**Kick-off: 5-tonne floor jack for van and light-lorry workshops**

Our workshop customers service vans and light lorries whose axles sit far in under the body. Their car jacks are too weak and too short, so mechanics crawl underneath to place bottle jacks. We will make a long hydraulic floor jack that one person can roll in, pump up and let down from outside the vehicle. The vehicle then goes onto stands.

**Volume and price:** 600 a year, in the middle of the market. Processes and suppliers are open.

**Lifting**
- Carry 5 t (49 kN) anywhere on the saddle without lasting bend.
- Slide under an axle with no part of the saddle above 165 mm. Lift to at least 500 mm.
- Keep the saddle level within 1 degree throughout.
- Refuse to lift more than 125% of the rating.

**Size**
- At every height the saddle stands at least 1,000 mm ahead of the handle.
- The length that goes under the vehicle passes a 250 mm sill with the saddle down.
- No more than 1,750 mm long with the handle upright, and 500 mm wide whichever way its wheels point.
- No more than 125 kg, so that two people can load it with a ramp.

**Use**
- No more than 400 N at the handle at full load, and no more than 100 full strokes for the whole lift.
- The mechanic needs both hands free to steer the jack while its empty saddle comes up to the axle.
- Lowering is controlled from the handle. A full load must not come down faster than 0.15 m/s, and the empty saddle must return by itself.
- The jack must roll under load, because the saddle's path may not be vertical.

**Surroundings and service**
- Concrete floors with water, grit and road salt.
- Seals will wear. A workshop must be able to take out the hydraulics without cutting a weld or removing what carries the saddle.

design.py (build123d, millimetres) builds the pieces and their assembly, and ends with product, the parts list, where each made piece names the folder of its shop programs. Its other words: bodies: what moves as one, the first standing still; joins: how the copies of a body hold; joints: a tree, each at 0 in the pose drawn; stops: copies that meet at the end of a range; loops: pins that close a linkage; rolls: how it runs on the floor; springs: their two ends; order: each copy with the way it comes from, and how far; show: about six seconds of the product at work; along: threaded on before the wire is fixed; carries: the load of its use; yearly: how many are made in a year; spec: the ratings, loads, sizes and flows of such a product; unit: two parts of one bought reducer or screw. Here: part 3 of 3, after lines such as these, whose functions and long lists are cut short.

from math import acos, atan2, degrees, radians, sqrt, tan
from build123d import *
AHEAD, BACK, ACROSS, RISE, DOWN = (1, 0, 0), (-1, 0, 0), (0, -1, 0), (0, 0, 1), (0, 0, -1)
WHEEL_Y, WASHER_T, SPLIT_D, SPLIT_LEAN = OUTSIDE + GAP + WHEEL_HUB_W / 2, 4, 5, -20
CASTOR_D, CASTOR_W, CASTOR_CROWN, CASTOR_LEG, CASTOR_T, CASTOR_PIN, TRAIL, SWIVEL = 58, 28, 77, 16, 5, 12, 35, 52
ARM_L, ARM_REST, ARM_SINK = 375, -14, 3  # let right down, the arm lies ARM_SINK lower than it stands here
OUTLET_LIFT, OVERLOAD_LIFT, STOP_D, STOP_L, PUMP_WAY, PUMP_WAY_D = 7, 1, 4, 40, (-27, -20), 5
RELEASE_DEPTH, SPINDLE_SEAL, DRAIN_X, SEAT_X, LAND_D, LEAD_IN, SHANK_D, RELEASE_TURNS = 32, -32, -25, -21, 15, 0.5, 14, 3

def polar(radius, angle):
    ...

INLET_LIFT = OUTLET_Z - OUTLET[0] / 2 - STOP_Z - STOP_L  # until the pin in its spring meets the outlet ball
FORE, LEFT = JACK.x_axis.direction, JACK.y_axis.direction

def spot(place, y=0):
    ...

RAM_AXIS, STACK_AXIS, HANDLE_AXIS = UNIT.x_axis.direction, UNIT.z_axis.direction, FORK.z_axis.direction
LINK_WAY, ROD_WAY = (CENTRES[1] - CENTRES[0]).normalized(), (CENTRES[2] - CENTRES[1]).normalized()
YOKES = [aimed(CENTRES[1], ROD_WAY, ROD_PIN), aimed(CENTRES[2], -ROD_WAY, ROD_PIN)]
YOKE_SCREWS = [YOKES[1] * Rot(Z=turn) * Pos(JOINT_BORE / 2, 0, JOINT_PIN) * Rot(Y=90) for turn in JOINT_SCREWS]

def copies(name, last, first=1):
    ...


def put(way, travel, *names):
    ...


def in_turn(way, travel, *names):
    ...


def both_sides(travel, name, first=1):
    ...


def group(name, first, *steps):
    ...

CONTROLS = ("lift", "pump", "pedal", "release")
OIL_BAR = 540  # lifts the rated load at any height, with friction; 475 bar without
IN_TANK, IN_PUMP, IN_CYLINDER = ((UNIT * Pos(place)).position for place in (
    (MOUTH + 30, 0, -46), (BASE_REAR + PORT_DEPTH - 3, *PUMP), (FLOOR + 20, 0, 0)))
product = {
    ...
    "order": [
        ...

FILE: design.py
        group("lifter", "@arm", put(DOWN, 80, "@block"), put(-LEFT, 100, "Crank pin-1"), *both_sides(20, "Crank circlip"), put(LEFT, 40, "Spring peg-2"),
              put(FORE, 80, "@bracket"), put(LEFT, 110, "Tip pin-1"), put(RISE, 60, *copies("Set screw", 2))),
        group("saddle", "Stem-1", put(RISE, 30, "Saddle-1")),
        group("fork", "Fork-1", put(HANDLE_AXIS, 30, "Socket-1"), put(-LEFT, 20, "Weld nut-1")),
        group("pedal", "Pedal lever-1", put(RISE, 30, "Tread-1"), put(LEFT, 20, "Pedal bush-1", "Clevis bush-1")),
        group("handle spring", "Arbor-1", put(LEFT, 30, "Handle spring-1")),

        group("handle", "Handle tube-1", put(-HANDLE_AXIS, 40, "Handle foot-1"), put(LEFT, 160, "Handle bar-1"),
              *both_sides(120, "Grip"), put(HANDLE_AXIS, 20, "Handle cap-1")),
        group("ram", "Ram-1", *in_turn(-RAM_AXIS, 50, "Guide band-1", "Backup ring-1", "Piston seal-1")),
        group("top nut", "Top nut-1", put(RAM_AXIS, 30, "Rod seal-1"), put(-RAM_AXIS, 30, "Reservoir seal-2")),
        group("plunger", "Plunger-1", *in_turn(RAM_AXIS, 100, "Spring seat-1", "Plunger backup ring-2", "Plunger seal-2",
                                               "Plunger backup ring-1", "Plunger seal-1", "Plunger band-1")),
        group("barrel", "Pump barrel-1", put(-RAM_AXIS, 20, "Barrel bush-1")),
        group("cylinder", "Cylinder-1", *in_turn(-RAM_AXIS, 20, "Cylinder backup ring-1", "Cylinder seal-1")),
        group("spindle", "Release spindle-1", put(-RAM_AXIS, 40, "Spindle seal-1")),
        group("unit", "Base-1",
              *in_turn(STACK_AXIS, 90, "Inlet ball-1", "Inlet spring-1", "Inlet stop pin-1", "Outlet ball-1", "Outlet spring-1", "Plug washer-1", "Valve plug-1"),
              *in_turn(STACK_AXIS, 90, "Overload ball-1", "Ball guide-1", "Overload spring-1", "Adjusting screw-1", "Overload washer-1", "Overload plug-1"),
              *in_turn(LEFT, 40, "Oilway washer-1", "Oilway plug-1", "Spring peg-1"),
              put(-STACK_AXIS, 20, *copies("Oilway washer", 3, 2)), put(-STACK_AXIS, 20, *copies("Oilway plug", 3, 2)),
              *in_turn(-RAM_AXIS, 140, "Barrel washer-1", "@barrel", "@spindle", "Keeper-1", *copies("Lock washer", 2), *copies("Keeper screw", 2),
                       "Pump spring-1", "@plunger"),
              *in_turn(RAM_AXIS, 380, "Strainer-1", "Reservoir seal-1", "@cylinder", "@ram", "Reservoir-1", "@top nut"),
              put(STACK_AXIS, 20, "Filler plug-1")),
        {"put": ["@frame"]},
        {"put": ["Link-1"], "path": [LEFT * 25, (0, 0, 160)]}, {"put": ["Link-2"], "path": [LEFT * -25, (0, 0, 160)]},
        put(LEFT, 8, "Link circlip-1"), put(-LEFT, 8, "Link circlip-2"),
        {"put": ["@lifter"], "path": [(0, 0, 90), FORE * 36, (0, 0, 130)]}, put(LEFT, 200, "Shaft-1"), *both_sides(20, "Shim"), *both_sides(20, "Shaft circlip"),
        put(LEFT, 160, "Link pin-1"), *[{"put": [f"Link circlip-{n}"], "path": [out * 5, (0, 0, -60)]} for n, out in ((3, -LEFT), (4, LEFT))],
        {"put": ["@unit"], "path": [RAM_AXIS * -30, (0, 0, -170)]}, put(LEFT, 200, "Shaft-2"), *both_sides(20, "Shim", 3), *both_sides(20, "Shaft circlip", 3),
        put(-STACK_AXIS, 50, "Set screw-7"), put(DOWN, 70, "Arm spring-1"), put(RISE, 40, "@saddle"), put(DOWN, 8, "Stem circlip-1"),
        *[{"put": [f"Push bar-{n}"], "path": [spot(Vector(-25, -3)), LEFT * -12, spot(Vector(-400, 24))]} for n in (2, 1)], put(-FORE, 80, "@pedal"),
        put(LEFT, 35, *copies("Clevis pin", 2)), put(-LEFT, 10, *copies("Clevis circlip", 2)),
        put(-RAM_AXIS, 20, "Joint socket-1", "Joint cross-1", "Joint yoke-1"), put(DOWN, 100, *copies("Rod collar", 2)), put(-ROD_WAY, 420, "Release rod-1"),
        {"put": ["Double joint socket-1", "Double joint link-1", "Double joint yoke-1", *copies("Double joint cross", 2)], "path": [ROD_WAY * -16, (0, 0, -130)]},
        put(-YOKES[0].y_axis.direction, 27, "Spring pin-1"), put(DOWN, 100, *copies("Set screw", 6, 5)),
        put(DOWN, 100, "@handle spring"), put(HANDLE_AXIS, 90, "@fork"), put(-FORE, 60, "Spacer-1", *copies("Pivot collar", 2)),
        *both_sides(90, "Pivot pin"), put(-FORE, 60, *copies("Set screw", 4, 3)),
        put(HANDLE_AXIS, 140, "@handle"), *in_turn(-LEFT, 30, "Lock washer-3", "Handle bolt-1"),
        *[put(screw.z_axis.direction, 20, f"Yoke screw-{n}") for n, screw in enumerate(YOKE_SCREWS, 1)],
        put(LEFT, 240, "Axle-1"), *both_sides(80, "Wheel"), *both_sides(20, "Axle washer"), put(spot(polar(1, 90 + SPLIT_LEAN)), 50, *copies("Split pin", 2)),
        *[{"group": f"castor {n}", "steps": [
            {"put": [f"Castor {part}-{n}" for part in ("plate", "fork", "axle", "wheel")]},
            {"put": copies("Castor bolt", 4, n)[::2], "path": [(0, 0, -20), FORE * -80]}, put(DOWN, 100, *copies("Castor bolt", 8, 4 + n)[::2])]} for n in (1, 2)],
        *in_turn(DOWN, 60, "@castor 1", "@castor 2"), put(RISE, 20, *copies("Castor washer", 8)), put(RISE, 20, *copies("Dome nut", 8)), put(RISE, 40, "Cover-1"),
    ],
    "show": [
        {"move": {"right castor": -SWIVEL, "left castor": -SWIVEL}, "seconds": 0.3},
        {"move": {"roll": 150, "right roller": -300, "left roller": -300}, "seconds": 0.6},
        *[{"move": dict(zip(CONTROLS, pose)), "seconds": seconds} for *pose, seconds in (
            (8, 0, 45, 0, 0.4), (8, 0, 0, 0, 0.3), (29, 50, 0, 0, 0.5), (29, 5, 0, 0, 0.4), (50, 50, 0, 0, 0.5), (50, 5, 0, 0, 0.4),
            (72, 50, 0, 0, 0.5), (72, 0, 0, 0, 0.4), (72, 0, 0, 180, 0.6), (-ARM_SINK, 0, 0, 180, 1.2), (-ARM_SINK, 0, 0, 0, 0.5))],
    ],
    "carries": [{"on": ["Saddle-1"], "newtons": 49000}],
    "spec": {
        "size": [1590, None, None], "grams": 111000,
        "work": [{"drive": "pump", "by": "arm", "out": "plunger", "travel": 29, "newtons": 9550}],
        "loads": [{"joint": "pump", "newtons": 400}, {"joint": "release", "newton_metres": 30},
                  *[{"in": copy, "bar": OIL_BAR} for copy in ("Cylinder-1", "Pump barrel-1", "Base-1")]],
        "flows": [{"of": "oil", "bar": OIL_BAR, "in": start, "out": end, "open": {"lift": lift, valve: wide}, "shut": {"lift": lift, valve: 0}}
                  for valve, wide, lift, start, end in (
            ("inlet valve", INLET_LIFT, 0, IN_TANK, IN_PUMP), ("outlet valve", OUTLET_LIFT, 30, IN_PUMP, IN_CYLINDER),
            ("overload valve", OVERLOAD_LIFT, 0, IN_PUMP, IN_TANK), ("release", 360 * RELEASE_TURNS, 30, IN_CYLINDER, IN_TANK))],
    },
}
